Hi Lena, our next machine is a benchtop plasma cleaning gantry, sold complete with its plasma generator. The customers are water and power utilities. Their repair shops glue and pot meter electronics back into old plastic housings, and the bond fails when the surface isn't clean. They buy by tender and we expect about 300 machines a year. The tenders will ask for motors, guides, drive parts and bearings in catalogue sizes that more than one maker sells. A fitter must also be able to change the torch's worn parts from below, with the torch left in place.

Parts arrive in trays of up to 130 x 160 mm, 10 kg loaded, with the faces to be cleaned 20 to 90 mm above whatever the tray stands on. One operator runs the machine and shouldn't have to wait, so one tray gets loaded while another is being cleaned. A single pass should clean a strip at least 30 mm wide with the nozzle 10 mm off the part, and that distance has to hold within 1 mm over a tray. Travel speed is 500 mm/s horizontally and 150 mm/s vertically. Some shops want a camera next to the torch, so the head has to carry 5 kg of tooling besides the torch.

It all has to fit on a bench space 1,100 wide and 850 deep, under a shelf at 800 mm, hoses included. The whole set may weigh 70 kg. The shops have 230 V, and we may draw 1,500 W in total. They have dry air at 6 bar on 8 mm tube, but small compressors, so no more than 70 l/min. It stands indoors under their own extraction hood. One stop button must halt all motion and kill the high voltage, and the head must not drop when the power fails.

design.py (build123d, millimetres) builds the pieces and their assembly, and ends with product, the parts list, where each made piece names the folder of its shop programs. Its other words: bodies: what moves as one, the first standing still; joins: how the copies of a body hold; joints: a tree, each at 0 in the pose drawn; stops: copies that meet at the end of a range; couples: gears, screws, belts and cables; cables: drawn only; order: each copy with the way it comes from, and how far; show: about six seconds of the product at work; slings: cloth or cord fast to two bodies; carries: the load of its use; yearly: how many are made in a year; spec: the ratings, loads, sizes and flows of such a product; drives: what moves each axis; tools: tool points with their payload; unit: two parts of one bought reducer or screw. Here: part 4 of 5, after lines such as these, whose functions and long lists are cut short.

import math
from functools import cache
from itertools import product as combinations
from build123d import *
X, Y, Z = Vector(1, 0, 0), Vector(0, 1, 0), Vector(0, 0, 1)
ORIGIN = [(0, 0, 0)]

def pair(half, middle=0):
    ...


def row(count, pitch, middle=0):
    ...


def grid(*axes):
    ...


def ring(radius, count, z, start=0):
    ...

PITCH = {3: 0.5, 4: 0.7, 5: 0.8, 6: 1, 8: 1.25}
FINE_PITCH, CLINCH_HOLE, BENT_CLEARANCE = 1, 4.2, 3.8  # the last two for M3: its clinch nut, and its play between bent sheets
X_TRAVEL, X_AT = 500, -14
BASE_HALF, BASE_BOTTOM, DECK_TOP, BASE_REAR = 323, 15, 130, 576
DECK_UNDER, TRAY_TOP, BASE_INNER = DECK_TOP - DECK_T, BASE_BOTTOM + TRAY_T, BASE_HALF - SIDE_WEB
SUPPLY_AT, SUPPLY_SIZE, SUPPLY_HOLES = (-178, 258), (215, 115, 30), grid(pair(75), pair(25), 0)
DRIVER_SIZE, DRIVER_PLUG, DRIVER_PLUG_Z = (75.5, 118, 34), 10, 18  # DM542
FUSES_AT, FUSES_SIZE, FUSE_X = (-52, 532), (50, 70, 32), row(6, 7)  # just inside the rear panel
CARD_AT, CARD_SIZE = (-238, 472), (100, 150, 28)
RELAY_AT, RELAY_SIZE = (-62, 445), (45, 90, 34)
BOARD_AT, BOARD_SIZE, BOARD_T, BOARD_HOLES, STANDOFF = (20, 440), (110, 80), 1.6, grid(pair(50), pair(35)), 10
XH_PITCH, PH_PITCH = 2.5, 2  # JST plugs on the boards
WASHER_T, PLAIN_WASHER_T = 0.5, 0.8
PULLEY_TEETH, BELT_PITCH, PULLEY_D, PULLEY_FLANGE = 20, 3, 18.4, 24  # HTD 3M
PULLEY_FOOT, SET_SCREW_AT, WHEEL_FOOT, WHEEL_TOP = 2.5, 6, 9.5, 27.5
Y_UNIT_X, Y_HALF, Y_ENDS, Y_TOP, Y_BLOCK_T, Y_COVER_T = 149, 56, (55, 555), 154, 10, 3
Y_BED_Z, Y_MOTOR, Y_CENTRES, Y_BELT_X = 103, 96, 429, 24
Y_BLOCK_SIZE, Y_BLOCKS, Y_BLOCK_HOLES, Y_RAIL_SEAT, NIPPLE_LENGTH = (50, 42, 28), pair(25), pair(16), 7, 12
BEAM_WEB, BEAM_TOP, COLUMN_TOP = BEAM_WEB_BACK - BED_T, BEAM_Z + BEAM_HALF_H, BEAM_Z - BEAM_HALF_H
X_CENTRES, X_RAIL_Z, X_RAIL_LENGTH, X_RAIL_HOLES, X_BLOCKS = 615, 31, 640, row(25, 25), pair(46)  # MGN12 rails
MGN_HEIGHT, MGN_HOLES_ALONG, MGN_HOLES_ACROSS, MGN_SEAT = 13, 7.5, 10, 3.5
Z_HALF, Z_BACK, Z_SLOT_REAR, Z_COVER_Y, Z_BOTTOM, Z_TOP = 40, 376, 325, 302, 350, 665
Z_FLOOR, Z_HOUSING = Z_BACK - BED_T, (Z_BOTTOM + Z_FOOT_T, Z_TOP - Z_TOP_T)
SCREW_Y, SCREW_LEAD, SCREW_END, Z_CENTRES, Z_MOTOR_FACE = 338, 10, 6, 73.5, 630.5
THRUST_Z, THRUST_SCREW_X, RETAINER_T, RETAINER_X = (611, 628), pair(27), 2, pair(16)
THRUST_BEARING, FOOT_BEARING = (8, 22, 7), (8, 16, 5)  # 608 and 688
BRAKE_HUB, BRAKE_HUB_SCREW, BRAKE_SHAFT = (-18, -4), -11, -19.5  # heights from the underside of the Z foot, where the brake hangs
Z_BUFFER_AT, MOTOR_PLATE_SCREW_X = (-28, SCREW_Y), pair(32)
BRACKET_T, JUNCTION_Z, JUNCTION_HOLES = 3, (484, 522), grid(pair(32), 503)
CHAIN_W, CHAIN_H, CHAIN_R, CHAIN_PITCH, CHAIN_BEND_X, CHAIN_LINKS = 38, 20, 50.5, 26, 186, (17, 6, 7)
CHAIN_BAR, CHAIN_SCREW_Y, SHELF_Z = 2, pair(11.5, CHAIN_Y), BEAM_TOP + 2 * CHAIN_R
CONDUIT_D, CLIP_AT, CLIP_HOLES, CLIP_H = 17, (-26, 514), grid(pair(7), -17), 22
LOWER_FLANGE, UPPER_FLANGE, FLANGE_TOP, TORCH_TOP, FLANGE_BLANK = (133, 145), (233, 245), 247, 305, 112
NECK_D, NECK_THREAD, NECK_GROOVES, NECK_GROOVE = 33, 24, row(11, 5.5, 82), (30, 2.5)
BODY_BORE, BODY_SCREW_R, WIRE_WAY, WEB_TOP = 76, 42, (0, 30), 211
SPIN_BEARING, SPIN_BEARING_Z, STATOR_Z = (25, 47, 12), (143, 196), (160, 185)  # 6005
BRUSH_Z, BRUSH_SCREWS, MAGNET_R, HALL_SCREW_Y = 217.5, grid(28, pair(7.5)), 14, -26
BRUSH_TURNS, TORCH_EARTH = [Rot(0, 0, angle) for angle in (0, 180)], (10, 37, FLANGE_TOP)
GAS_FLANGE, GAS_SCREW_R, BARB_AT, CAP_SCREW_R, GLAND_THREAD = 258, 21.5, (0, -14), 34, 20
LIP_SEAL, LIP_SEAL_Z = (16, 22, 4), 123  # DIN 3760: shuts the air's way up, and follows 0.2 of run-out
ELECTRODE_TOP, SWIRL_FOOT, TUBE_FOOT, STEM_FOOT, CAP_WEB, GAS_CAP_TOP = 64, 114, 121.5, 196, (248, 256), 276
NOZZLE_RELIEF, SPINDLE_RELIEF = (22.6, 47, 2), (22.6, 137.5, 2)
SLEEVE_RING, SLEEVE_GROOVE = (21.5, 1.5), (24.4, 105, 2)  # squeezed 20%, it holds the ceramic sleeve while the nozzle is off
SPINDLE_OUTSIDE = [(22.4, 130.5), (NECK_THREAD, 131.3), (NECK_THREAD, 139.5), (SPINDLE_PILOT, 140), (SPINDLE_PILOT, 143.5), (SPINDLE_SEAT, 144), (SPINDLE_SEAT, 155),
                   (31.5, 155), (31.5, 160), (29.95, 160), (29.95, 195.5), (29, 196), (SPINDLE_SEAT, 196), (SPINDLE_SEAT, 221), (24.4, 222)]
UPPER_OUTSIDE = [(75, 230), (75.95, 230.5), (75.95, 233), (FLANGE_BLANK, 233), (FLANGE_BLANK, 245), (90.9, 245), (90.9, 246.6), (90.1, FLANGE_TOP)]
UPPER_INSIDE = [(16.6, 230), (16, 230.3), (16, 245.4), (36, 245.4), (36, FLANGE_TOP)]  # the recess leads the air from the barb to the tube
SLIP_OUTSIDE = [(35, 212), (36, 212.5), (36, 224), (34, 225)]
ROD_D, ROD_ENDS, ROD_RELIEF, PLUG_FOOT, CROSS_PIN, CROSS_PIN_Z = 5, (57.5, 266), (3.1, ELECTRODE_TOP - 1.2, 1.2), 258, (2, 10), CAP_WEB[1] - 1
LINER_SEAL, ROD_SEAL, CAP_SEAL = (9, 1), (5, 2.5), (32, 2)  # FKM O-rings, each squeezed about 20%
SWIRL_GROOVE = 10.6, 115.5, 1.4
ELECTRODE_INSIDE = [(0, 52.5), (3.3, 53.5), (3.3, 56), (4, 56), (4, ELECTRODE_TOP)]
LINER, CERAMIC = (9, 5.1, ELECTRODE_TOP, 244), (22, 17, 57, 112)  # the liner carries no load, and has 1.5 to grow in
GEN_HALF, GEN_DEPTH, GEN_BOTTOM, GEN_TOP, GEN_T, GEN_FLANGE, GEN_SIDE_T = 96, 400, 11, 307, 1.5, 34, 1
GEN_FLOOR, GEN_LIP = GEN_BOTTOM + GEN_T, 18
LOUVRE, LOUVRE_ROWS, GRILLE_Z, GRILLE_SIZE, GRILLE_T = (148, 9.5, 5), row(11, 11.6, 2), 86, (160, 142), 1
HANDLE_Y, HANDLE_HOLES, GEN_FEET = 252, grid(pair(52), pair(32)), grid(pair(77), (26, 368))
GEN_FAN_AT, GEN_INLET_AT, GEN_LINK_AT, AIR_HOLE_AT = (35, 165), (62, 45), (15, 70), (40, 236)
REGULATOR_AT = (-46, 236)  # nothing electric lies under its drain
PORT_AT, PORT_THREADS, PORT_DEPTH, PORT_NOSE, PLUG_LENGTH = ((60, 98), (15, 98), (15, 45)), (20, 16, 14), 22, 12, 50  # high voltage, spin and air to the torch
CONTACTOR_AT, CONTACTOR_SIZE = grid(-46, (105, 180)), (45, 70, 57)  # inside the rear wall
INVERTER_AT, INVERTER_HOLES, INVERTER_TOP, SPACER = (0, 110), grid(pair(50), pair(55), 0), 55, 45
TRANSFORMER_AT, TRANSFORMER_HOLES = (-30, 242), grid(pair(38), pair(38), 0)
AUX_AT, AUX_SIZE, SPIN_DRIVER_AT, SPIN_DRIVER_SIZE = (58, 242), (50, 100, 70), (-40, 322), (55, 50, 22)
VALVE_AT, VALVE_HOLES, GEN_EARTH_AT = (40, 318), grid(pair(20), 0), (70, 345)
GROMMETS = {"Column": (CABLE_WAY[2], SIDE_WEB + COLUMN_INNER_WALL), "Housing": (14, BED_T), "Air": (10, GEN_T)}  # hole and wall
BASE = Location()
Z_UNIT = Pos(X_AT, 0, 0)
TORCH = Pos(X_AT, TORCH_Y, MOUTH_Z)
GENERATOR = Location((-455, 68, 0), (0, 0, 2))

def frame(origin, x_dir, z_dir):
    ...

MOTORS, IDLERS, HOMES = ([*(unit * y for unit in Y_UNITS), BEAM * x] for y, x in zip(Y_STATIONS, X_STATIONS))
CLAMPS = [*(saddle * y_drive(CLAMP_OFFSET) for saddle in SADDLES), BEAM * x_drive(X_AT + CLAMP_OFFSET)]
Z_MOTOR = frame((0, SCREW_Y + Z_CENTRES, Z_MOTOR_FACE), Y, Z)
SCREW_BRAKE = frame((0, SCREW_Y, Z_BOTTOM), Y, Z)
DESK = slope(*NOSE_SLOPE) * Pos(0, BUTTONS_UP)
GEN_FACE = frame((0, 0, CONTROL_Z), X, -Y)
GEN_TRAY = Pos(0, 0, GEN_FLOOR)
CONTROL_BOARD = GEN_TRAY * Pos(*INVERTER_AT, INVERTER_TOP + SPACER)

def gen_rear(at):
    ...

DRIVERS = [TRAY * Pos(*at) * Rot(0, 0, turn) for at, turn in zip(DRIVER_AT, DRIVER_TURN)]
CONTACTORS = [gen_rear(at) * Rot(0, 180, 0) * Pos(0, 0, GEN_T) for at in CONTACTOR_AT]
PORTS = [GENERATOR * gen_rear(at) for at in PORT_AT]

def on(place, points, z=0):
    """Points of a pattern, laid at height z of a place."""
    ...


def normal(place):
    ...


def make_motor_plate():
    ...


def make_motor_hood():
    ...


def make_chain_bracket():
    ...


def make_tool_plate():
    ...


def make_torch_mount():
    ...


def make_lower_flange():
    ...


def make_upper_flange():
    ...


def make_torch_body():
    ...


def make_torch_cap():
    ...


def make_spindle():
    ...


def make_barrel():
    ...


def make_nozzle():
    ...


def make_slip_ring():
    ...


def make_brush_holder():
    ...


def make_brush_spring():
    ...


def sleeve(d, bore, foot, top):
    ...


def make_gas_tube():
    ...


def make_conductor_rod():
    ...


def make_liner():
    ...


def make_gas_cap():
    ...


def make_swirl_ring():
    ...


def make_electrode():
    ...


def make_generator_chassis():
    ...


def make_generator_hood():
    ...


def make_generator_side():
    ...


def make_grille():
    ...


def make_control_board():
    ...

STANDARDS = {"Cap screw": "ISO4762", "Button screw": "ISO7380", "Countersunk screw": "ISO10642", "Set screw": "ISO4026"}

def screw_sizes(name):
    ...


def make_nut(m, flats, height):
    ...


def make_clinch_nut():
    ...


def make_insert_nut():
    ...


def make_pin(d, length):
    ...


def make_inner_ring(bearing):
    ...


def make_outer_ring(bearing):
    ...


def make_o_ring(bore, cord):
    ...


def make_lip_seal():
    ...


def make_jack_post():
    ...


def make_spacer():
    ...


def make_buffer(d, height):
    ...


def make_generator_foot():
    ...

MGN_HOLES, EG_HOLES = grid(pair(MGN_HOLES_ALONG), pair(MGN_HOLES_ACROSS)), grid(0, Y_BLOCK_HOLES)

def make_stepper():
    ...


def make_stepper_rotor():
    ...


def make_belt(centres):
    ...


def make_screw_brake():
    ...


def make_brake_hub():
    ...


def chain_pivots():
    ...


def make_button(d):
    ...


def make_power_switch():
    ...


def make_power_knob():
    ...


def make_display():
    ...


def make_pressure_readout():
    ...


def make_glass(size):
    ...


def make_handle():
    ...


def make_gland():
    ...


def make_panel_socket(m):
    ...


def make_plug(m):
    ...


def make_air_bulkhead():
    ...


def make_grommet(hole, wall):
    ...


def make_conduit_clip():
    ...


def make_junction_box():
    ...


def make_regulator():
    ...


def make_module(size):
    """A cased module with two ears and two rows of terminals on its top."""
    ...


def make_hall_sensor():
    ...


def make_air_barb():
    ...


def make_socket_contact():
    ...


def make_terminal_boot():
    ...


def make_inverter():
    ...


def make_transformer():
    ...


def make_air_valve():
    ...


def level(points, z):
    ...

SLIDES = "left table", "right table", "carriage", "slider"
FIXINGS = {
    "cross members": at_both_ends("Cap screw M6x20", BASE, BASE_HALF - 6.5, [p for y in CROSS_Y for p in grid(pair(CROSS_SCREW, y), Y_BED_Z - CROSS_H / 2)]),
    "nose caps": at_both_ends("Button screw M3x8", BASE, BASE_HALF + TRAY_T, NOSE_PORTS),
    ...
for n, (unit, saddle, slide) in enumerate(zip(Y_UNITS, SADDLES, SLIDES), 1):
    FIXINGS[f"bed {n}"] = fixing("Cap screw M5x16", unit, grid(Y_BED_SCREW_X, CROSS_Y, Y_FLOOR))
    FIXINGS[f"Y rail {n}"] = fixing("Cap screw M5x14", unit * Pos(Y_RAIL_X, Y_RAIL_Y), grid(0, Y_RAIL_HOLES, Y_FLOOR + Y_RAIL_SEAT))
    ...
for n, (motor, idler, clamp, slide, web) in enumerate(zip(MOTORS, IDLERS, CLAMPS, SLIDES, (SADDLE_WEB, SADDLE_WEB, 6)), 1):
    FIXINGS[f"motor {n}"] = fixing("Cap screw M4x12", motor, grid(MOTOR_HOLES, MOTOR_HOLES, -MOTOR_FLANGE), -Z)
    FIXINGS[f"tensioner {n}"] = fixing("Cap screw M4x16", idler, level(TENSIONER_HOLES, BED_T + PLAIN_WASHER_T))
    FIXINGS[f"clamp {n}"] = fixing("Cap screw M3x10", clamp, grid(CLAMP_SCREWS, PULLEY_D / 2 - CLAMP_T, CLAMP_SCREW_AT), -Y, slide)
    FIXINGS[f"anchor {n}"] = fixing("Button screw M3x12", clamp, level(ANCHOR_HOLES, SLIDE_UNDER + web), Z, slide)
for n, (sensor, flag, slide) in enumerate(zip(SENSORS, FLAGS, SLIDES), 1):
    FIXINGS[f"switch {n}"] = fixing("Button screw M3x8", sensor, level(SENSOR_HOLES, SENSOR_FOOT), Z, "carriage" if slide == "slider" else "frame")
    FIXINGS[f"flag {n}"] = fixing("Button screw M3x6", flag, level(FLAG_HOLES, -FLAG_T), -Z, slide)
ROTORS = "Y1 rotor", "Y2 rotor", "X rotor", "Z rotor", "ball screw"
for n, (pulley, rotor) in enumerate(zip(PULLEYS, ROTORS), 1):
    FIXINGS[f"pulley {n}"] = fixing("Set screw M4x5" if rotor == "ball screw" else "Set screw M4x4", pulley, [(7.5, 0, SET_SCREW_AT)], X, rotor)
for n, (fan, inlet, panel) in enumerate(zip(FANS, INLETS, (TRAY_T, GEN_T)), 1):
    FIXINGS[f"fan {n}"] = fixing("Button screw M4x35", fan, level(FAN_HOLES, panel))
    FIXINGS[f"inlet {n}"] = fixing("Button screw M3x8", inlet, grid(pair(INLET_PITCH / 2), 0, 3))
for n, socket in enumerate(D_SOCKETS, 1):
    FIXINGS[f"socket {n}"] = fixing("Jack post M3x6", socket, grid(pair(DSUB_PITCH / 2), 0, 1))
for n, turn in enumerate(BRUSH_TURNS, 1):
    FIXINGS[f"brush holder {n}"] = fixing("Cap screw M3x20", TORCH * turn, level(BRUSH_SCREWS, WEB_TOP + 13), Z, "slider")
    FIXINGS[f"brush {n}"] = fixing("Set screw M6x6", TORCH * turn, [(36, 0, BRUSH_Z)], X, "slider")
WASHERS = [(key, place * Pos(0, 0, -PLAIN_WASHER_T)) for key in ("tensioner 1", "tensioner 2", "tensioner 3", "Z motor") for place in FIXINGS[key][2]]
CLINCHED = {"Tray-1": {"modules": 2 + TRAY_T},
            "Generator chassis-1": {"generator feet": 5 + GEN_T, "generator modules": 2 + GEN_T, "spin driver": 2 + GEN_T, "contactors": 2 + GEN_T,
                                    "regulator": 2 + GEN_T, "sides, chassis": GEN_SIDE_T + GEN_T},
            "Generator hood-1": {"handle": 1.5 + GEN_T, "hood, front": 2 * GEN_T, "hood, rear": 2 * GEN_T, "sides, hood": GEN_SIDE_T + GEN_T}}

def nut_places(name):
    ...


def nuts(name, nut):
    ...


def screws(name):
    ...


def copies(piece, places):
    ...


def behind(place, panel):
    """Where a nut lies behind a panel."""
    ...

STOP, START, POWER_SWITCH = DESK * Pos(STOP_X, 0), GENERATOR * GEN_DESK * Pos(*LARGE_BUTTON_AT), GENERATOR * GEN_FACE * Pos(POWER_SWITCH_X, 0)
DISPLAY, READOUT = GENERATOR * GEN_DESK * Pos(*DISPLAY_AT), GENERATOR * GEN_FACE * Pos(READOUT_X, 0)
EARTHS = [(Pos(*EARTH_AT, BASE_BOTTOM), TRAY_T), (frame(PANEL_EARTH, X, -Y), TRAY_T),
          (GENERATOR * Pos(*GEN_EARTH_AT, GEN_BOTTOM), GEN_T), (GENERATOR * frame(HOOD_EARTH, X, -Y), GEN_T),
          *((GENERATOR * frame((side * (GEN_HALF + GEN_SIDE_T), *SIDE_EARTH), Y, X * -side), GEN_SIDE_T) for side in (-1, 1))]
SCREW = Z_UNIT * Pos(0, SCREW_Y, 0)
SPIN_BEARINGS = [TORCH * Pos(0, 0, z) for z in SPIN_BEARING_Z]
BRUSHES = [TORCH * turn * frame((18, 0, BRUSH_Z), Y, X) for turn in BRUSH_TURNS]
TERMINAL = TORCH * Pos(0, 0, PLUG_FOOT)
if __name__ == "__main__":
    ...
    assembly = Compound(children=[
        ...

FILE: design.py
        SCREW * Pos(0, 0, Z_HOUSING[0] - FOOT_BEARING[2]) * make_inner_ring(FOOT_BEARING),  # Foot bearing inner-1
        SCREW * Pos(0, 0, Z_HOUSING[0] - FOOT_BEARING[2]) * make_outer_ring(FOOT_BEARING),  # Foot bearing outer-1
        Z_UNIT * SCREW_BRAKE * make_brake_hub(),  # Brake hub-1
        Z_UNIT * SCREW_BRAKE * make_screw_brake(),  # Screw brake-1
        *copies(make_buffer(14, 27), [Z_UNIT * frame((*Z_BUFFER_AT, z), X, way) for z, way in ((Z_HOUSING[0], Z), (THRUST_Z[0], -Z))]),  # Z buffer
        Z_UNIT * make_motor_plate(),  # Motor plate-1
        Z_UNIT * Z_MOTOR * make_stepper(),  # Z stepper-1
        Z_UNIT * Z_MOTOR * make_stepper_rotor(),  # Z stepper rotor-1
        Z_UNIT * Z_MOTOR * make_belt(Z_CENTRES),  # Z belt-1
        Z_UNIT * make_motor_hood(),  # Motor hood-1
        Z_UNIT * make_chain_bracket(),  # Chain bracket-1
        Z_UNIT * Pos(*CLIP_AT, SHELF_Z) * make_conduit_clip(),  # Conduit clip-1
        Z_UNIT * frame((0, Z_FLOOR, JUNCTION_HOLES[0][1]), X, -Y) * make_grommet(*GROMMETS["Housing"]),  # Housing grommet-1
        Z_UNIT * make_junction_box(),  # Junction box-1
        Z_UNIT * make_tool_plate(),  # Tool plate-1
        Z_UNIT * make_torch_mount(),  # Torch mount-1

        TORCH * make_torch_body(),  # Torch body-1
        TORCH * make_lower_flange(),  # Lower flange-1
        TORCH * make_upper_flange(),  # Upper flange-1
        TORCH * make_torch_cap(),  # Torch cap-1
        TORCH * sleeve(BODY_BORE - 0.05, 50, *STATOR_Z),  # Spin stator-1
        TORCH * sleeve(49, 30, *STATOR_Z),  # Spin rotor-1
        *copies(make_inner_ring(SPIN_BEARING), SPIN_BEARINGS),  # Spin bearing inner
        *copies(make_outer_ring(SPIN_BEARING), SPIN_BEARINGS),  # Spin bearing outer
        TORCH * make_spindle(),  # Spindle-1
        TORCH * make_barrel(),  # Barrel-1
        TORCH * Pos(0, 0, LIP_SEAL_Z) * make_lip_seal(),  # Lip seal-1
        TORCH * Pos(0, 0, SLEEVE_GROOVE[1] + SLEEVE_GROOVE[2] / 2) * make_o_ring(*SLEEVE_RING),  # Sleeve ring-1
        TORCH * make_nozzle(),  # Nozzle-1
        TORCH * sleeve(*CERAMIC),  # Ceramic sleeve-1
        TORCH * make_slip_ring(),  # Slip ring-1
        *copies(make_pin(4, 2), [TORCH * Pos(*p) for p in ring(MAGNET_R, 3, SLIP_OUTSIDE[-1][1] - 2)]),  # Magnet
        TORCH * Pos(0, 0, UPPER_OUTSIDE[0][1]) * make_hall_sensor(),  # Hall sensor-1
        *copies(make_brush_holder(), [TORCH * turn for turn in BRUSH_TURNS]),  # Brush holder
        *copies(make_pin(4.9, 7), BRUSHES),  # Carbon brush
        *copies(make_brush_spring(), [brush * Pos(0, 0, 7) for brush in BRUSHES]),  # Brush spring
        TORCH * make_gas_tube(),  # Gas tube-1
        TORCH * make_liner(),  # Liner-1
        TORCH * make_gas_cap(),  # Gas cap-1
        TORCH * Pos(0, 0, (UPPER_INSIDE[3][1] + FLANGE_TOP) / 2) * make_o_ring(*CAP_SEAL),  # Cap seal-1
        TORCH * Pos(0, 0, SWIRL_GROOVE[1] + SWIRL_GROOVE[2] / 2) * make_o_ring(*LINER_SEAL),  # Liner seal-1
        TORCH * Pos(0, 0, CAP_WEB[0] - ROD_SEAL[1] / 2) * make_o_ring(*ROD_SEAL),  # Rod seal-1
        TERMINAL * make_socket_contact(),  # Socket contact-1
        TERMINAL * make_terminal_boot(),  # Terminal boot-1
        TORCH * Pos(*BARB_AT, GAS_FLANGE) * make_air_barb(),  # Air barb-1
        TORCH * make_conductor_rod(),  # Conductor rod-1
        TORCH * frame((-CROSS_PIN[1] / 2, 0, CROSS_PIN_Z), Y, X) * make_pin(*CROSS_PIN),  # Cross pin-1
        TORCH * make_swirl_ring(),  # Swirl ring-1
        TORCH * make_electrode(),  # Electrode-1
        TORCH * Pos(0, 0, TORCH_TOP) * make_gland(),  # Gland-1

        GENERATOR * make_generator_chassis(),  # Generator chassis-1
        GENERATOR * make_generator_hood(),  # Generator hood-1
        *copies(make_generator_side(), [GENERATOR * frame((x, 0, 0), Y, X) for x in (-GEN_HALF, GEN_HALF + GEN_SIDE_T)]),  # Generator side
        GENERATOR * frame((0, 0, GRILLE_Z), X, -Y) * make_grille(),  # Grille-1
        *copies(make_generator_foot(), [GENERATOR * Pos(*p) for p in GEN_FEET]),  # Generator foot
        GENERATOR * Pos(0, HANDLE_Y, GEN_TOP) * make_handle(),  # Handle-1
        DISPLAY * make_display(),  # Display-1
        DISPLAY * Pos(0, 0, 2.5) * make_glass((64, 28)),  # Display glass-1
        READOUT * make_pressure_readout(),  # Pressure readout-1
        READOUT * Pos(0, 4, 5) * make_glass((26, 18)),  # Readout glass-1
        START * make_button(22),  # Start button-1
        POWER_SWITCH * make_power_switch(),  # Power switch-1
        GENERATOR * GEN_FACE * make_power_knob(),  # Power knob-1
        behind(GENERATOR * GEN_FACE, GEN_T) * make_nut(10, 14, 2.5),  # Panel nut M10-1
        PORTS[0] * make_panel_socket(PORT_THREADS[0]),  # High-voltage socket-1
        PORTS[0] * make_plug(PORT_THREADS[0]),  # High-voltage plug-1
        behind(PORTS[0], GEN_T) * make_nut(20, 24, 4),  # Gland nut-1
        PORTS[1] * make_panel_socket(PORT_THREADS[1]),  # Spin socket-1
        PORTS[1] * make_plug(PORT_THREADS[1]),  # Spin plug-1
        PORTS[2] * make_air_bulkhead(),  # Air bulkhead-1
        behind(PORTS[2], GEN_T) * make_nut(14, 17, 4),  # Panel nut M14-1
        *copies(make_module(CONTACTOR_SIZE), [GENERATOR * place for place in CONTACTORS]),  # Contactor
        GENERATOR * gen_rear(REGULATOR_AT) * make_regulator(),  # Filter regulator-1
        GENERATOR * gen_rear(AIR_HOLE_AT) * make_grommet(*GROMMETS["Air"]),  # Air grommet-1
        GENERATOR * GEN_TRAY * Pos(*VALVE_AT) * make_air_valve(),  # Air valve-1
        GENERATOR * GEN_TRAY * Pos(*INVERTER_AT) * make_inverter(),  # Inverter-1
        GENERATOR * GEN_TRAY * Pos(*TRANSFORMER_AT) * make_transformer(),  # Transformer-1
        GENERATOR * GEN_TRAY * Pos(*AUX_AT) * make_module(AUX_SIZE),  # Auxiliary supply-1
        GENERATOR * GEN_TRAY * Pos(*SPIN_DRIVER_AT) * make_module(SPIN_DRIVER_SIZE),  # Spin driver-1
        *copies(make_spacer(), [GENERATOR * CONTROL_BOARD * Pos(*p, -SPACER) for p in BOARD_HOLES]),  # Spacer
        GENERATOR * CONTROL_BOARD * make_control_board(),  # Control board-1

        *nuts("Clinch nut", make_clinch_nut()),  # Clinch nut
        *nuts("Nut M3", make_nut(3, 5.5, 2.4)),  # Nut M3
        *nuts("Fan nut", make_insert_nut()),  # Fan nut
        *nuts("Motor nut", make_insert_nut()),  # Motor nut
        *copies(sleeve(9, 4.3, 0, PLAIN_WASHER_T), [place for _, place in WASHERS]),  # Washer M4
        *copies(make_jack_post(), [place for n in (1, 2, 3) for place in FIXINGS[f"socket {n}"][2]]),  # Jack post M3x6
        *screws("Button screw M3x6"),  # Button screw M3x6
        *screws("Button screw M3x8"),  # Button screw M3x8
        *screws("Button screw M3x10"),  # Button screw M3x10
        *screws("Button screw M3x12"),  # Button screw M3x12
        *screws("Button screw M3x16"),  # Button screw M3x16
        *screws("Button screw M4x6"),  # Button screw M4x6
        *screws("Button screw M4x8"),  # Button screw M4x8
        *screws("Button screw M4x10"),  # Button screw M4x10
        *screws("Button screw M4x16"),  # Button screw M4x16
        *screws("Button screw M4x35"),  # Button screw M4x35
        *screws("Cap screw M3x10"),  # Cap screw M3x10
        *screws("Cap screw M3x16"),  # Cap screw M3x16
        *screws("Cap screw M3x20"),  # Cap screw M3x20
        *screws("Cap screw M3x25"),  # Cap screw M3x25
        *screws("Cap screw M3x35"),  # Cap screw M3x35
        *screws("Cap screw M4x12"),  # Cap screw M4x12
        *screws("Cap screw M4x16"),  # Cap screw M4x16
        *screws("Cap screw M4x20"),  # Cap screw M4x20
        *screws("Cap screw M4x40"),  # Cap screw M4x40
        *screws("Cap screw M4x60"),  # Cap screw M4x60
        *screws("Cap screw M5x12"),  # Cap screw M5x12
        *screws("Cap screw M5x14"),  # Cap screw M5x14
        *screws("Cap screw M5x16"),  # Cap screw M5x16
        *screws("Cap screw M5x100"),  # Cap screw M5x100
        *screws("Cap screw M6x16"),  # Cap screw M6x16
        *screws("Cap screw M6x20"),  # Cap screw M6x20
        *screws("Cap screw M8x20"),  # Cap screw M8x20
        *screws("Countersunk screw M3x8"),  # Countersunk screw M3x8
        *screws("Countersunk screw M4x12"),  # Countersunk screw M4x12
        *screws("Countersunk screw M5x16"),  # Countersunk screw M5x16
        *screws("Set screw M4x4"),  # Set screw M4x4
        *screws("Set screw M4x5"),  # Set screw M4x5
        *screws("Set screw M6x6"),  # Set screw M6x6
    ])


# ---- The product
def made(material, finish, *names):
    return {name: {"folder": name.lower().replace(" ", "_"), "material": material, "finish": finish} for name in names}


def thread(male, d, start, end, pitch=None):
    return {"male": male, "d": d, "pitch": pitch or PITCH[d], "from": list(start), "to": list(end)}


def tapped_holes(points, way, m, depth):
    return [thread(False, m, p, Vector(p) + way * depth) for p in points]


def axial(male, d, z0, z1, pitch=None):
    return [thread(male, d, (0, 0, z0), (0, 0, z1), pitch)]


def bought(what, finish, grams=None, threads=(), **more):
    return {"bought": what, "finish": finish, **({"grams": grams} if grams else {}), **({"threads": threads} if threads else {}), **more}


def some(name, *numbers):
    return [f"{name}-{n}" for n in numbers]


def one(*names):
    return [f"{name}-1" for name in names]


SCREW_NAMES, SCREW_COUNT = {}, {}
for key, (screw, _, places) in FIXINGS.items():
    first = SCREW_COUNT.get(screw, 0)
    SCREW_COUNT[screw] = first + len(places)
    SCREW_NAMES[key] = some(screw, *range(first + 1, SCREW_COUNT[screw] + 1))

SILVER, BLACK, GREY = "#d9dce3 anodised aluminium", "#141416 anodised aluminium", "#cdd1da paint"
STEPPER = "stepper motor NEMA 23 57HS54, 1.2 N m, 3 A, 24 V"
BRAKE = "power-off brake 50 x 38, 24 V 1 N m, with hub, bore 6"
SPIN_MOTOR = "frameless brushless motor 76 x 25, 24 V 50 W, 0.15 N m"
BALL_SCREW = "ball screw 1210 x 326 with flanged nut and machined ends"
PIECES = {
    **made("aluminium 6063-T6", SILVER, "Left side member", "Right side member", "Nose", "Y bed", "Y cover", "Saddle", "Column", "Beam", "Beam cover",
           "Z housing", "Z cover", "Slider"),
    **made("aluminium 6061-T6", "aluminium", "Deck", "Cross member", "Y end block", "Y stop", "Table", "Tensioner", "Belt anchor", "Belt clamp", "X carriage",
           "Thrust block", "Motor plate", "Tool plate"),
    **made("aluminium 6061-T6", SILVER, "Beam end block", "Z foot", "Z top"),
    **made("aluminium 6061-T6", BLACK, "Torch mount", "Torch body", "Lower flange", "Upper flange", "Torch cap", "Barrel"),
    **made("aluminium 5052-H32", SILVER, "Left beam cap", "Right beam cap", "Beam back", "Beam lid", "Motor hood"),
    **made("steel DC01", GREY, "Nose cap", "Tray", "Rear panel", "Generator chassis", "Generator hood", "Generator side", "Grille"),
    **made("steel DC01", "black paint", "Chain bracket"),
    **made("steel DC01", "zinc steel", "Home flag", "Retainer"),
    **made("stainless steel 303", "stainless steel", "Spindle", "Nozzle"),
    **made("alloy steel 42CrMo4", "blackened steel", "Idler pin"),
    **made("stainless steel 304", "stainless steel", "Gas tube"),
    **made("spring steel", "spring steel", "Brush spring"),
    **made("brass C360", "brass", "Slip ring", "Brush holder", "Swirl ring", "Conductor rod"),
    **made("copper", "copper", "Electrode"),
    **made("PTFE", "white plastic", "Liner"),
    **made("PBT-GF30 V0", "white plastic", "Gas cap"),
    **made("FR4", "green plastic", "Interface board", "Control board"),
    **{name: {"bought": f"{STANDARDS[screw_sizes(name)[0]]} {name.split()[-1]}", "finish": "zinc steel"} for name in SCREW_COUNT if screw_sizes(name)[0] in STANDARDS},
    "Jack post M3x6": bought("D-sub jack post 4-40 with an M3 x 6 stud", "chrome", 1, axial(True, 3, 0, -6)),
    **{f"{name} bearing {part}": {"bought": f"BEARING {number}"}
       for name, number in (("Idler", 695), ("Thrust", 608), ("Foot", 688), ("Spin", 6005)) for part in ("inner", "outer")},
    "Dowel 6x16": {"bought": "ISO2338 6x16"},
    "Dowel 4x12": {"bought": "ISO2338 4x12"},
    "Idler clip": {"bought": "DIN6799 4"},
    "Nut M3": {"bought": "ISO4032 M3"},
    "Nut M4": {"bought": "ISO4032 M4"},
    **dict.fromkeys(("Fan nut", "Motor nut"), {"bought": "ISO10511 M4"}),
    "Clinch nut": {"bought": "CLINCH M3"},
    "Washer M4": {"bought": "ISO7089 M4"},
    "Earth stud": {"bought": "STUD M4x12"},
    "Toothed washer": bought("toothed lock washer DIN 6797 A 4.3", "zinc steel"),
    **{f"{name} grommet": bought(f"rubber grommet for a {hole} mm hole in {wall:g} mm", "black rubber", material="rubber EPDM") for name, (hole, wall) in GROMMETS.items()},
    "Standoff": {"bought": f"STANDOFF M3x{STANDOFF}"},
    "Magnet": {"bought": "MAGNET 4x2"},
    "Cross pin": {"bought": "ISO2338 2x10"},
    **{name: {"bought": f"ORING {bore:g}x{cord:g}", "material": "rubber FKM"}
       for name, (bore, cord) in (("Liner seal", LINER_SEAL), ("Rod seal", ROD_SEAL), ("Cap seal", CAP_SEAL), ("Sleeve ring", SLEEVE_RING))},
    "Lip seal": bought("rotary shaft seal 16 x 22 x 4, FKM, greased with PFPE", "black rubber", 1, material="rubber FKM"),
    "Socket contact": bought("4 mm socket contact with spring band, crimped on the high-voltage lead", "brass", 2),
    "Terminal boot": bought("silicone boot for a high-voltage terminal, 20 kV", "#c0281e plastic", 4, material="silicone"),
    "Locknut": bought("bearing locknut M8 x 1 with locking insert", "blackened steel", 2.5, axial(False, 8, 0, 4.5, FINE_PITCH)),
    "Spacer": bought("brass hexagon spacer M3 x 45, male and female", "brass", 9, axial(True, 3, 0, -5) + axial(False, 3, SPACER, SPACER - 8)),
    "Foot": bought("rubber machine foot 30 x 15 on a steel M8 stud", "black rubber", 30, axial(True, 8, BASE_BOTTOM, BASE_BOTTOM + 14)),
    "Generator foot": bought("rubber case foot 23 x 11 with steel washer", "black rubber", 6),
    "Buffer": bought("polyurethane buffer 10 x 20, 90 Shore A, on an M4 stud", "black rubber", 4, axial(True, 4, 0, -4.5)),
    "Y buffer": bought("polyurethane buffer 10 x 20, 90 Shore A, on an M4 stud", "black rubber", 4, axial(True, 4, 0, -4.5)),  # takes a loaded table's 1.4 J in 5 mm
    "Z buffer": bought("polyurethane buffer 14 x 27, 90 Shore A, on an M4 stud", "black rubber", 6, axial(True, 4, 0, -4.5)),
    "Y rail": bought("linear guide rail EGR20 x 420, hardened and ground", "steel", 875),
    "X rail": bought("linear guide rail MGNR12 x 640, hardened and ground", "steel", 420),
    "Z rail": bought("linear guide rail MGNR12 x 220, hardened and ground", "steel", 143),
    "Y guide block": bought("linear ball guide block EGH20SA with wipers and grease nipple", "steel", 150, tapped_holes(level(EG_HOLES, Y_BLOCK_SIZE[2]), -Z, 5, 7)),
    **dict.fromkeys(("X guide block", "Z guide block"), bought("linear ball guide block MGN12C with wipers", "steel", 34, tapped_holes(level(MGN_HOLES, MGN_HEIGHT), -Z, 3, 3.5))),
    "Stepper": bought(STEPPER, "black paint", 540),
    "Stepper rotor": bought(STEPPER, "steel", 160),
    "Z stepper": bought(STEPPER, "black paint", 540),
    "Z stepper rotor": bought(STEPPER, "steel", 160),
    "Screw brake": bought(BRAKE, "black paint", 340),
    "Brake hub": bought(BRAKE, "steel", 20, tapped_holes([(8, 0, BRAKE_HUB_SCREW)], -X, 4, 5.5)),
    "Spin stator": bought(SPIN_MOTOR, "copper", 330),
    "Spin rotor": bought(SPIN_MOTOR, "steel", 190),
    "Pulley": bought("timing pulley HTD 3M, 20 teeth, 15 wide, bore 8", "aluminium", 12, tapped_holes([(8, 0, SET_SCREW_AT)], -X, 4, 4.5)),
    "Driven pulley": bought("timing pulley HTD 3M, 20 teeth, 15 wide, bore 6", "aluminium", 13, tapped_holes([(8, 0, SET_SCREW_AT)], -X, 4, 5.5)),
    "Idler": bought("toothed idler pulley HTD 3M, 20 teeth, 15 wide, flanged, for two 695 bearings", "aluminium", 7),
    **{f"{axis} belt": bought(f"timing belt HTD {2 * centres + PULLEY_TEETH * BELT_PITCH:.0f}-3M-15", "black rubber", round(centres / 12), material="rubber CR")
       for axis, centres in (("X", X_CENTRES), ("Y", Y_CENTRES), ("Z", Z_CENTRES))},
    "Ball screw": bought(BALL_SCREW, "steel", 245, axial(True, 8, THRUST_Z[1] - 1.5, THRUST_Z[1] + 5, FINE_PITCH)),
    "Ball nut": bought(BALL_SCREW, "steel", 130),
    "Drag chain": bought("cable drag chain 15 x 30, R 50, 30 links with end brackets", "black plastic", 260, material="PA6-GF30"),
    "Handle": bought("folding case handle 116 x 80, stainless", "stainless steel", 160),
    "Conduit clip": bought("conduit clip 17 with a hinged, latching half", "black plastic", 10),
    "Junction box": bought("junction box with keyed sockets for motor, brake and home switch", "black plastic", 50),
    "Gland": bought("conduit gland M20 x 1.5 for 17 mm conduit", "chrome", 45, axial(True, GLAND_THREAD, 0, -8, 1.5)),
    "Gland nut": bought("gland locknut M20 x 1.5", "chrome", 7, axial(False, GLAND_THREAD, 0, 4, 1.5)),
    **{f"Panel nut M{m}": bought(f"panel nut M{m} x 1", "chrome", grams, axial(False, m, 0, high, FINE_PITCH))
       for m, high, grams in ((10, 2.5, 1.8), (14, 4, 3.2), (16, 3, 2.7), (22, 4, 6.5))},
    "Push button": bought("metal push button 16 mm, two NO contacts, 24 V 2 A", "chrome", 16, axial(True, 16, 0, -14, FINE_PITCH)),
    "Start button": bought("metal push button 22 mm, 24 V 2 A", "chrome", 28, axial(True, 22, 0, -14, FINE_PITCH)),
    "Stop button": bought("emergency stop button 22 mm, two NC contacts, 24 V 3 A", "#d8141c plastic", 40, axial(True, 22, 0, -14, FINE_PITCH)),
    "Power switch": bought("latching mains switch 22 mm, two poles, 250 V 10 A", "#8e1428 plastic", 40, axial(True, 22, 0, -14, FINE_PITCH)),
    "Power knob": bought("potentiometer 10k with skirted knob", "black plastic", 30, axial(True, 10, 0, -9, FINE_PITCH)),
    "Rocker switch": bought("snap-in rocker switch KCD4, two poles, 250 V 16 A", "#8e1428 plastic", 18, material="PA6 V0"),
    "Display": bought("snap-in panel LCD 88 x 49, 24 V", "black plastic", 60, material="ABS V0"),
    "Display glass": bought("snap-in panel LCD 88 x 49, 24 V", "#6f949e plastic", 5),
    "Pressure readout": bought("digital pressure switch 0 to 1 MPa, 24 V, with panel adapter", "white plastic", 40, material="PBT-GF30"),
    "Readout glass": bought("digital pressure switch 0 to 1 MPa, 24 V, with panel adapter", "black plastic", 1),
    "D socket": bought("D-sub socket DE-9", "#2a6f9e plastic", 7),
    "High-voltage socket": bought("coaxial high-voltage panel socket 20 kV, M20, touch-proof", "chrome", 40, axial(True, 20, 0, -8, 1.5) + axial(True, 20, 3, PORT_NOSE, 1.5)),
    "High-voltage plug": bought("coaxial high-voltage plug 20 kV with coupling nut", "chrome", 50, axial(False, 20, 3, PORT_NOSE + 2, 1.5)),
    "Spin socket": bought("keyed circular panel socket M16, six poles and leading earth, 5 A", "chrome", 20, axial(True, 16, 0, -8, FINE_PITCH) + axial(True, 16, 3, PORT_NOSE, FINE_PITCH)),
    "Spin plug": bought("keyed circular plug M16, six poles and leading earth, 5 A, with coupling nut", "chrome", 30, axial(False, 16, 3, PORT_NOSE + 2, FINE_PITCH)),
    "Air bulkhead": bought("push-in bulkhead union M14 for 6 mm tube", "chrome", 25, axial(True, 14, 0, -12, FINE_PITCH)),
    "Contactor": bought("mini contactor, three poles 400 V 9 A, NC mirror contact, coil 24 V 3 W with suppressor", "grey plastic", 220),
    "Fuse block": bought("six-way blade fuse block 32 V with 0 V bar, fuses 2 x 5 A and 4 x 1 A", "black plastic", 90),
    "Mains inlet": bought("mains inlet IEC C14 with filter and 10 A fuse, 250 V", "black plastic", 70),
    "Fan": bought("fan 80 x 25, 24 V 2 W", "black plastic", 80),
    "Power supply": bought("enclosed power supply LRS-350-24, 230 V to 24 V 14.6 A", "aluminium", 760, tapped_holes(SUPPLY_HOLES, Z, 4, 6)),
    "Stepper driver": bought("stepper driver DM542, 24 V 4.2 A", "black paint", 280),
    "Motion controller": bought("four-axis teach motion controller, 24 V 5 W, 100 programs, with stop input", "dark grey paint", 380),
    "Safety relay": bought("two-channel safety relay with manual reset and feedback loop, 24 V, four NO contacts of 6 A, two of them opening 0.5 s late", "yellow plastic", 190),
    "Home switch": bought("slotted optical switch, 24 V NPN", "black plastic", 4),
    "Hall sensor": bought("flat Hall sensor, 24 V", "black plastic", 2),
    "Carbon brush": bought("carbon brush 5 x 7 with copper pigtail", "black plastic", 1, material="graphite"),
    "Ceramic sleeve": bought("alumina tube 22 x 17 x 55", "white plastic", 25, material="ceramic"),
    "Air barb": bought("hose barb M5 x 6 with sealing ring, for 6 x 4 tube, PVDF", "white plastic", 1, axial(True, 5, 0, -6)),
    "Filter regulator": bought("air filter regulator AFR2000 with bracket and fittings, 0.05 to 0.85 MPa", "dark grey paint", 260),
    "Air valve": bought("solenoid air valve 2/2, 24 V 4 W, with a 6 mm inlet fitting and a branch tee on the outlet", "aluminium", 130),
    "Inverter": bought("resonant full-bridge power module on heat sink, 230 V 1000 W, 18 to 60 kHz", "aluminium", 1150,
                       tapped_holes(INVERTER_HOLES, Z, 4, 10) + tapped_holes(level(BOARD_HOLES, INVERTER_TOP), -Z, 3, 7)),
    "Transformer": bought("potted ferrite high-voltage transformer 1000 W, 25 kHz, 10 kV", "#b8892c plastic", 1900, tapped_holes(TRANSFORMER_HOLES, Z, 4, 10)),
    "Auxiliary supply": bought("enclosed power supply, 230 V to 24 V 4 A", "aluminium", 330),
    "Spin driver": bought("brushless motor driver 24 V 5 A, braking when its run input opens", "black paint", 70),
}
for name, threads in {
    "Nozzle": axial(True, NECK_THREAD, 49, 57, FINE_PITCH),
    "Barrel": axial(False, NECK_THREAD, 47, 60, FINE_PITCH) + axial(False, NECK_THREAD, 129, 138, FINE_PITCH),
    "Spindle": axial(True, NECK_THREAD, SPINDLE_OUTSIDE[0][1], SPINDLE_RELIEF[1], FINE_PITCH),
    "Conductor rod": axial(True, 4, ROD_ENDS[0], ROD_RELIEF[1]),
    "Electrode": axial(False, 4, ELECTRODE_INSIDE[3][1], ELECTRODE_TOP),
}.items():
    PIECES[name]["threads"] = threads


def put(names, way=Z, travel=150, **more):
    return {"put": [names] if isinstance(names, str) else names, "from": [round(v, 6) for v in way], "travel": travel, **more}


def group(name, steps, way=Z, travel=150):
    return [{"group": name, "steps": steps}, put("@" + name, way, travel)]


def nuts_of(name, keys):
    return [(f"{name}-{n}", place) for n, (key, place) in enumerate(nut_places(name), 1) if key in keys]


def washers_of(fixing_key):
    return [f"Washer M4-{n}" for n, (key, _) in enumerate(WASHERS, 1) if key == fixing_key]


def put_nuts(name, keys):
    ways = {}
    for nut, place in nuts_of(name, keys):
        ways.setdefault(tuple(round(v, 6) for v in normal(place)), []).append(nut)
    return [put(names, way, 12) for way, names in ways.items()]


def clinched(sheet):
    return [put(sheet), *put_nuts("Clinch nut", CLINCHED[sheet])]


def lug(n, way=Z):
    return [put(f"Toothed washer-{n}", way, 30), put(f"Nut M4-{n}", way, 30)]


def earth_stud(n):
    way = normal(EARTHS[n - 1][0])
    return [put(f"Earth stud-{n}", -way, 30), *lug(n, way)]


def fix(*keys):
    """The steps that drive the screws of these fixings, and fit their washers and loose nuts."""
    steps = []
    for key in keys:
        screw, _, places = FIXINGS[key]
        ways = [tuple(round(v, 6) for v in normal(place)) for place in places]
        if washers_of(key):
            steps.append(put(washers_of(key), ways[0], 30))
        for way in dict.fromkeys(ways):
            steps.append(put([name for name, own in zip(SCREW_NAMES[key], ways) if own == way], way, screw_sizes(screw)[2] + 60))
    return steps + put_nuts("Nut M3", keys) + put_nuts("Fan nut", keys) + put_nuts("Motor nut", keys)


def left_and_right(name, travel=60):
    return [put(f"{name}-1", -X, travel), put(f"{name}-2", X, travel)]


def rings(name, n):
    return [f"{name} bearing inner-{n}", f"{name} bearing outer-{n}"]


def panel_device(name, nut, place):
    return [put(name, normal(place), 60), put(nut, -normal(place), 45)]


def belt_drive(n):
    up = normal(MOTORS[n - 1])
    idler = [put(f"Tensioner-{n}"), put(f"Idler pin-{n}", up, 30)]
    motor = [put([f"Stepper-{n}", f"Stepper rotor-{n}"]), put(f"Pulley-{n}", up, 40), *fix(f"pulley {n}")]
    return [*group(f"motor {n}", motor, -up), *fix(f"motor {n}"), *group(f"idler {n}", idler, -up), *fix(f"tensioner {n}"),
            put(f"Home switch-{n}", up), *fix(f"switch {n}")]


def slide_with_belt(n, slide, belt):
    """On the bench the belt is clamped, and its anchor screwed into the slide's pocket; once the slide is set down, the idler goes into the belt's loop and onto its slackened pin."""
    up, across = normal(CLAMPS[n - 1]), Plane(CLAMPS[n - 1]).y_dir
    clamp = [put(f"Belt anchor-{n}"), put(belt, -up, 30), put(f"Belt clamp-{n}", -across, 10), *fix(f"clamp {n}")]
    wheel = [put(f"Idler-{n}"), put(rings("Idler", 2 * n - 1), -up, 20), put(rings("Idler", 2 * n), up, 20)]
    return [*group(f"slide {n}", [put(slide), put(f"Home flag-{n}", -up, 50), *fix(f"flag {n}"), *group(f"belt clamp {n}", clamp, -up, 50), *fix(f"anchor {n}")], up),
            *group(f"idler wheel {n}", wheel, up, 60), put(f"Idler clip-{n}", Plane(IDLERS[n - 1]).x_dir, 60)]


def brush(n):
    out = normal(BRUSHES[n - 1])
    steps = [put(f"Brush holder-{n}"), *fix(f"brush {n}"), put(f"Brush spring-{n}", -out, 30), put(f"Carbon brush-{n}", -out, 30)]
    return [*group(f"brush {n}", steps), *fix(f"brush holder {n}")]


def y_unit(n):
    steps = [put(f"Y bed-{n}"), put(f"Y rail-{n}"), *fix(f"Y rail {n}"), *(put(runner, -Y, 400) for runner in some("Y guide block", 2 * n, 2 * n - 1)), *belt_drive(n),
             *group(f"rear stop {n}", [put(f"Y stop-{n}"), put(f"Y buffer-{2 * n}", -Y, 20)]), *fix(f"Y stop {n}"),
             *group(f"front block {n}", [put(f"Y end block-{2 * n - 1}"), put(f"Y buffer-{2 * n - 1}", Y, 20)], -Y, 40),
             put(f"Y end block-{2 * n}", Y, 40), *fix(f"front block {n}", f"rear block {n}", f"Y tension {n}")]
    return [*group(f"Y unit {n}", steps), *fix(f"bed {n}"), *slide_with_belt(n, f"Saddle-{n}", f"Y belt-{n}"), *fix(f"saddle {n}")]


GEN_RIGHT, GEN_BACK = Plane(GENERATOR).x_dir, Plane(GENERATOR).y_dir
ORDER = [
    put(some("Cross member", 1, 2)), put(some("Dowel 6x16", 1, 3), -X, 30), put(some("Dowel 6x16", 2, 4), X, 30), put(some("Dowel 6x16", 5, 6, 7, 8), Z, 30),
    put("Left side member-1", -X, 60), put("Right side member-1", X, 60), *fix("cross members"), put("Toothed washer-7"), *fix("frame earth"), *y_unit(1), *y_unit(2),
    *group("nose", [put("Nose-1"), *panel_device(some("Push button", 1, 2, 3, 4), some("Panel nut M16", 1, 2, 3, 4), DESK),
                    *panel_device("Stop button-1", "Panel nut M22-1", DESK), put(one("Rocker switch", "D socket"), -Y, 60), *fix("socket 1"),
                    put("Toothed washer-8", Y), *fix("nose earth"), *left_and_right("Nose cap"), *fix("nose caps")], -Y), *fix("nose"),
    *group("electrics", [*clinched("Tray-1"), put(some("Standoff", 1, 2, 3, 4), -Z, 30), *earth_stud(1), put("Interface board-1"),
                         put(one("Power supply", "Motion controller", "Safety relay", "Fuse block") + some("Stepper driver", 1, 2, 3, 4)),
                         *fix("supply", "modules", "interface board")], -Z), *fix("tray"), put(some("Foot", 1, 2, 3, 4), -Z, 40), put("Deck-1", Y, 560), *fix("deck"),
    *group("rear panel", [put("Rear panel-1"), *earth_stud(2), put("Fan-1", -Y), put(["Mains inlet-1", "D socket-2"], Y), *fix("fan 1", "inlet 1", "socket 2")], Y), *fix("rear panel"),
    put(some("Y cover", 1, 2)), *fix("Y cover 1", "Y cover 2"), put(some("Table", 1, 2)), *fix("table 1", "table 2"),
    put(some("Dowel 6x16", 9, 10), -X, 30), put(some("Dowel 6x16", 11, 12), X, 30), *left_and_right("Column"), *fix("columns"), put("Column grommet-1", X, 30),
    put(some("Dowel 4x12", 3, 4), Z, 30), put("Beam-1"), *fix("beam", "beam front"),
    put(some("X rail", 1, 2), -Y), *fix("X rails"), put(some("X guide block", 1, 2, 3, 4), X, 460),
    *belt_drive(3), *slide_with_belt(3, "X carriage-1", "X belt-1"), *fix("X carriage"), put(some("Dowel 4x12", 1, 2), -Y, 40),
    *group("left end block", [put("Beam end block-1"), put("Buffer-1", X, 20)], -X), *group("right end block", [put("Beam end block-2"), put("Buffer-2", -X, 20)], X),
    *fix("beam end blocks"), put("Left beam cap-1", -X), put("Right beam cap-1", X), *fix("beam caps", "X tension"), put("Beam back-1", Y), put(some("Beam lid", 1, 2)), put("Beam cover-1", -Y),
    *fix("beam back", "beam lids", "beam cover"),
    put("Z housing-1", -Y), *fix("Z housing"), put(some("Z rail", 1, 2), -Y), *fix("Z rails"), put(some("Z guide block", 1, 2, 3, 4), Z, 200),
    put("Home switch-4", -Y), *fix("switch 4"), put("Housing grommet-1", -Y, 30), put("Junction box-1", Y), *fix("junction box"),
    *group("screw drive", [put("Slider-1"), put("Home flag-4"), *fix("flag 4"), put(one("Ball screw", "Ball nut"), -Z, 220), *fix("ball nut"),
                           *group("thrust block", [put("Thrust block-1"), put(rings("Thrust", 1)), put(rings("Thrust", 2)), put("Retainer-1"),
                                                   put("Z buffer-2", -Z), *fix("retainer")]),
                           put("Locknut-1"), put("Driven pulley-1"), *fix("pulley 5")], -Y), *fix("slider", "thrust block"),
    *group("Z foot", [put("Z foot-1"), put(rings("Foot", 1)), put("Z buffer-1")], -Z, 60), *fix("Z foot"),
    put("Brake hub-1", -Z, 50), *fix("brake hub"), put("Screw brake-1", -Z, 80), *fix("screw brake"), 

    *group("Z drive", [put(one("Z stepper", "Z stepper rotor")), put("Pulley-4"), *fix("pulley 4"), put("Motor plate-1"), *fix("Z motor")], Y), *fix("motor plate"),
    {"put": ["Z belt-1"], "in_place": "wound"},  # endless: hooked in with the motor slid forward, which is then drawn back and locked from above
    put("Z top-1"), put("Z cover-1", -Y), *fix("Z top", "Z cover", "Z cover foot"),
    put("Motor hood-1", Y), put("Chain bracket-1", Y), *fix("motor hood"), put("Drag chain-1", Y), *fix("chain, fixed end", "chain, moving end"),
    put("Conduit clip-1"), *fix("conduit clip"), put("Tool plate-1", -Y), *fix("tool plate"), put("Torch mount-1", -Y), *fix("torch mount"),
    *group("torch", [
        put("Torch body-1"), put("Spin stator-1", -Z),
        *group("spindle", [put("Spindle-1"), put("Spin rotor-1"), put(rings("Spin", 1), -Z), put(rings("Spin", 2))], -Z),
        put("Lower flange-1", -Z), *fix("lower flange"), put("Slip ring-1"), put(some("Magnet", 1, 2, 3)),
        *brush(1), *brush(2),
        *group("lance", [put("Upper flange-1"), put("Gas tube-1", -Z), *group("swirl ring", [put("Swirl ring-1"), put("Liner seal-1", Z, 30)], -Z),
                         put("Hall sensor-1", -Z), *fix("Hall sensor"), put("Toothed washer-9"), *fix("torch earth"), put("Cap seal-1"),
                         *group("insulator", [put("Gas cap-1"), *group("conductor", [put("Conductor rod-1"), put("Cross pin-1", X, 20)], Z, 230),
                                              put("Rod seal-1", -Z, 200), put("Air barb-1")], Z, 200), *fix("gas cap"),
                         put("Liner-1", -Z, 200), put("Electrode-1", -Z), put("Socket contact-1"), put("Terminal boot-1")], Z, 220), *fix("upper flange"),
        *group("barrel", [put("Barrel-1"), put("Lip seal-1"), put("Sleeve ring-1", -Z), put("Ceramic sleeve-1", -Z)], -Z), put("Nozzle-1", -Z),
        put("Torch cap-1"), *fix("torch cap"), put("Gland-1")], -Y), *fix("torch"),
    *group("generator", [
        *clinched("Generator chassis-1"), *earth_stud(3), put(some("Generator foot", 1, 2, 3, 4), -Z, 30), *fix("generator feet"),
        put("Spin driver-1", Z, 320), *fix("spin driver"), put(some("Contactor", 1, 2), -GEN_BACK), *fix("contactors"), put("Fan-2", -GEN_BACK, 60), *fix("fan 2"),
        *panel_device(one("High-voltage socket", "Spin socket", "Air bulkhead"), ["Gland nut-1", "Panel nut M16-6", "Panel nut M14-1"], PORTS[0]),
        put(["Mains inlet-2", "D socket-3", "Filter regulator-1", "Air grommet-1"], GEN_BACK), *fix("inlet 2", "socket 3", "regulator"),
        put(one("Inverter", "Transformer", "Auxiliary supply", "Air valve"), Z, 320), *fix("inverter", "transformer", "generator modules"),
        put(some("Spacer", 1, 2, 3, 4)), put("Control board-1"), *fix("control board"),
        *group("generator hood", [*clinched("Generator hood-1"), put("Grille-1", -GEN_BACK, 60), *earth_stud(4), put("Handle-1"), *fix("handle"),
                                  put(one("Display", "Display glass"), normal(DISPLAY)), put(one("Pressure readout", "Readout glass"), -GEN_BACK),
                                  *panel_device(["Push button-5", "Start button-1"], ["Panel nut M16-5", "Panel nut M22-2"], START),
                                  *panel_device(one("Power knob", "Power switch"), ["Panel nut M10-1", "Panel nut M22-3"], POWER_SWITCH)], -GEN_BACK, 420),
        *fix("hood, front", "hood, rear"), *group("left side", [put("Generator side-1"), *earth_stud(5)], -GEN_RIGHT),
        *group("right side", [put("Generator side-2"), *earth_stud(6)], GEN_RIGHT), *fix("sides, chassis", "sides, hood")], -X),
    put(one("High-voltage plug", "Spin plug"), GEN_BACK, 40),
]

# Screws on moving bodies, set screws and the barrel are set with thread locker; the spin turns the way that tightens the nozzle.
JOINS = [
    *([f"Dowel 6x16-{n}", f"Cross member-{(n + 1) // 2}", "press"] for n in (1, 2, 3, 4)),
    *([f"Dowel 6x16-{n}", f"Cross member-{2 - n % 2}", "press"] for n in (5, 6, 7, 8)),
    *([f"Dowel 6x16-{n}", f"{side} side member-1", "press"] for n, side in enumerate(("Left", "Left", "Right", "Right"), 9)),
    *([f"Dowel 4x12-{n + 2}", f"Column-{n}", "press"] for n in (1, 2)),
    *([dowel, "X carriage-1", "press"] for dowel in some("Dowel 4x12", 1, 2)),
    *([part, "Tray-1", "press"] for part in some("Standoff", 1, 2, 3, 4)),
    *([f"Idler pin-{n}", f"Tensioner-{n}", "press"] for n in (1, 2, 3)),
    *([f"Idler clip-{n}", f"Idler pin-{n}", "snap"] for n in (1, 2, 3)),
    *([f"Idler bearing outer-{n}", f"Idler-{(n + 1) // 2}", "press"] for n in range(1, 7)),
    *([part, "Spindle-1", "press"] for part in some("Spin bearing inner", 1, 2) + one("Slip ring")),
    *([magnet, "Slip ring-1", "glue"] for magnet in some("Magnet", 1, 2, 3)),
    ["Foot bearing inner-1", "Ball screw-1", "press"],
    ["Lip seal-1", "Barrel-1", "press"],
    ["Gas tube-1", "Upper flange-1", "press"],
    ["Swirl ring-1", "Gas tube-1", "press"],
    ["Conductor rod-1", "Gas cap-1", "press"],  # on a knurl
    ["Cross pin-1", "Conductor rod-1", "press"],
    ["Rod seal-1", "Gas cap-1", "press"],
    ["Liner-1", "Liner seal-1", "press"],  # both insulating tubes are pushed into squeezed O-rings, which hold them by friction
    ["Ceramic sleeve-1", "Sleeve ring-1", "press"],
    ["Socket contact-1", "Conductor rod-1", "press"],
    ["Terminal boot-1", "Gas cap-1", "press"],
    ["Spin stator-1", "Torch body-1", "glue"],
    ["Spin rotor-1", "Spindle-1", "glue"],
    ["Column grommet-1", "Column-1", "snap"],
    ["Housing grommet-1", "Z housing-1", "snap"],
    ["Air grommet-1", "Generator chassis-1", "snap"],
    ["Rocker switch-1", "Nose-1", "snap"],
    ["Display-1", "Generator hood-1", "snap"],
    ["Pressure readout-1", "Generator hood-1", "snap"],
    ["Display glass-1", "Display-1", "glue"],  # both windows come fixed in their bought units
    ["Readout glass-1", "Pressure readout-1", "glue"],
    *([f"Earth stud-{n}", sheet, "press"] for n, sheet in enumerate(one("Tray", "Rear panel", "Generator chassis", "Generator hood") + some("Generator side", 1, 2), 1)),
    *([nut, sheet, "press"] for sheet, keys in CLINCHED.items() for nut, _ in nuts_of("Clinch nut", keys)),
    ["Grille-1", "Generator hood-1", "weld"],  # spot welds
]

BODIES = {
    "frame": ["Deck-1"],
    **{slide: [f"{name}-{n}" for name in ("Saddle", "Table", "Belt anchor", "Belt clamp", "Home flag")] + some("Y guide block", 2 * n - 1, 2 * n)
       for n, slide in enumerate(SLIDES[:2], 1)},
    "carriage": one("X carriage", "Z housing", "Z foot", "Screw brake", "Z top", "Z cover", "Thrust block", "Retainer", "Foot bearing outer", "Motor plate", "Z stepper", "Z belt",
                    "Motor hood", "Chain bracket", "Conduit clip", "Junction box", "Housing grommet") + ["Belt anchor-3", "Belt clamp-3", "Home flag-3", "Home switch-4"]
    + some("X guide block", 1, 2, 3, 4) + [copy for name in ("Z rail", "Z buffer", "Thrust bearing outer", "Dowel 4x12") for copy in some(name, 1, 2)]
    + washers_of("Z motor") + some("Motor nut", 1, 2, 3, 4),
    "slider": one("Slider", "Ball nut", "Tool plate", "Torch mount", "Torch body", "Lower flange", "Upper flange", "Torch cap", "Spin stator", "Hall sensor",
                  "Gas tube", "Liner", "Gas cap", "Cap seal", "Liner seal", "Rod seal", "Air barb", "Conductor rod", "Cross pin", "Swirl ring", "Electrode",
                  "Socket contact", "Terminal boot", "Gland") + ["Toothed washer-9", "Home flag-4"] + some("Z guide block", 1, 2, 3, 4)
    + [copy for name in ("Spin bearing outer", "Brush holder", "Carbon brush", "Brush spring") for copy in some(name, 1, 2)],
    "nozzle": one("Spindle", "Spin rotor", "Barrel", "Nozzle", "Ceramic sleeve", "Sleeve ring", "Slip ring", "Lip seal") + some("Magnet", 1, 2, 3) + some("Spin bearing inner", 1, 2),
    **{rotor: [f"Stepper rotor-{n}", f"Pulley-{n}"] for n, rotor in enumerate(ROTORS[:3], 1)},
    "Z rotor": ["Z stepper rotor-1", "Pulley-4"],
    "ball screw": one("Ball screw", "Locknut", "Foot bearing inner", "Brake hub") + ["Driven pulley-1"] + some("Thrust bearing inner", 1, 2),
    **{f"{axis} idler": [f"Idler-{n}"] + some("Idler bearing outer", 2 * n - 1, 2 * n) for n, axis in enumerate(("Y1", "Y2", "X"), 1)},
}
for key, (_, carrier, _) in FIXINGS.items():
    BODIES[carrier] += SCREW_NAMES[key]


def hinge(name, carrier, place, moves=None):
    return {"name": name, "type": "hinge", "on": carrier, "moves": moves or name, "at": list(place.position), "axis": list(normal(place))}


def slide_joint(name, carrier, moves, at, axis, span):
    return {"name": name, "type": "slide", "on": carrier, "moves": moves, "at": at, "axis": list(axis), "range": span}


def cable(d, finish, corners, place=BASE):
    """A lead along corners, bent at a little over three diameters. A body's name among the corners holds for those after it."""
    carrier, stops = "frame", []
    for corner in corners:
        if isinstance(corner, str):
            carrier = corner
        else:
            stops.append((carrier, (place * Pos(*corner)).position))
    ways = [(b - a).normalized() for (_, a), (_, b) in zip(stops, stops[1:])]
    through = [(*stops[0], ways[0])]
    for (carrier, corner), before, after in zip(stops[1:], ways, ways[1:]):
        lead = 3.3 * d * math.tan(math.radians(before.get_angle(after)) / 2)
        through += [(carrier, corner - before * lead, before), (carrier, corner + after * lead, after)]
    through.append((*stops[-1], ways[-1]))
    return {"d": d, "finish": finish, "through": [[carrier, list(at), list(way)] for carrier, at, way in through]}


def wires(count, corners, place=BASE, pitch=XH_PITCH):
    """Single wires side by side, at the pitch of their plug."""
    return [cable(1.5, SIGNAL, corners, place * Pos(x, 0, 0)) for x in row(count, pitch)]


def terminal(at, size, x, side, floor=TRAY_TOP):
    return at[0] + x, at[1] + side * (size[1] / 2 - 16), floor + size[2]


def rise(point, z=69):
    return [point, (*point[:2], z)]


def drop(point, z=69):
    return rise(point, z)[::-1]


def back_of(place, depth, more):
    return on(place, ORIGIN, -depth) + on(place, ORIGIN, -depth - more)


def up_the_column(y):
    return [(-270, y, 69), (-295, y, 73), (-346, y, 73)]


def through_the_chain(y):
    low, high = BEAM_TOP + CHAIN_H / 2, SHELF_Z + CHAIN_H / 2
    bend = [(x, y, z) for x, z in chain_pivots()[CHAIN_LINKS[0]:-CHAIN_LINKS[2]]]
    return [(-346, y, 466.5), (-298, y, 466.5), (-270, y, low), *bend[:3], "carriage", *bend[3:], (X_AT - 6, y, high), (X_AT - 6, y, 512), (X_AT - 6, Z_BACK + 22, 512)]


def driver(k, y):
    """The way out of a driver's side plug, and up."""
    edge = DRIVER_SIZE[0] / 2 + DRIVER_PLUG
    plug, bend = on(DRIVERS[k], grid((edge, edge + 18), y), DRIVER_PLUG_Z)
    return [plug, *rise(bend)]


def fuse(x, side):
    return terminal(FUSES_AT, FUSES_SIZE, x, side)


def contactor(k, x, side, out=20):
    """The way out of a contactor's terminal."""
    at = terminal((0, 0), CONTACTOR_SIZE, x, side, 0)
    return on(CONTACTORS[k], [at], at[2]) + on(CONTACTORS[k], [at], at[2] + out)


def generator_earth(x, y, z):
    return rise((GEN_EARTH_AT[0] + x, GEN_EARTH_AT[1] + y, 15), z)


def card(x, side):
    return terminal(CARD_AT, CARD_SIZE, x, side)


def relay(x, side):
    return terminal(RELAY_AT, RELAY_SIZE, x, side)


def supply(y):
    return SUPPLY_AT[0] + 100, SUPPLY_AT[1] + y, TRAY_TOP + 16


def aux(x, side):
    return terminal(AUX_AT, AUX_SIZE, x, side, GEN_FLOOR)


def spin_driver(x, side):
    return terminal(SPIN_DRIVER_AT, SPIN_DRIVER_SIZE, x, side, GEN_FLOOR)


# Keyed sockets on the two boards
INTERFACE_PLUGS = {"24 V": (-49, 18), "card": (-48, -12), "Y1 home": (-33, 34), "Y2 home": (-20, 34), "X home": (-7, 34), "Z": (9, 34), "fan": (24, 34),
                   "plasma": (36, 34), "stop": (49, 0), **{f"button {k}": (x, -34) for k, x in enumerate(row(4, 20))}}
CONTROL_PLUGS = {"24 V": (49, 15), "gates": (49, -12), "link": (-33, 34), "spin": (-11, 34), "valve": (11, 34), "fan": (33, 34),
                 "pressure": (-33, -34), "display": (-17, -34), "knob": (0, -34), "mode": (17, -34), "start": (33, -34)}


def interface(plug):
    return on(Pos(*BOARD_AT), [INTERFACE_PLUGS[plug]], BASE_BOTTOM + STANDOFF + BOARD_T)[0]


def control(plug):
    return on(CONTROL_BOARD, [CONTROL_PLUGS[plug]], BOARD_T)[0]


POWER, SIGNAL, EARTH, AIR, HIGH_VOLTAGE = "black rubber", "grey plastic", "#7fae2a plastic", "#3a8fd8 plastic", "#c0281e plastic"
Y_MOTOR_X = pair(Y_UNIT_X, Y_BELT_X)
GEN_LINK, CONDUIT_END = (GENERATOR * gen_rear(at) for at in (GEN_LINK_AT, (35, 72)))
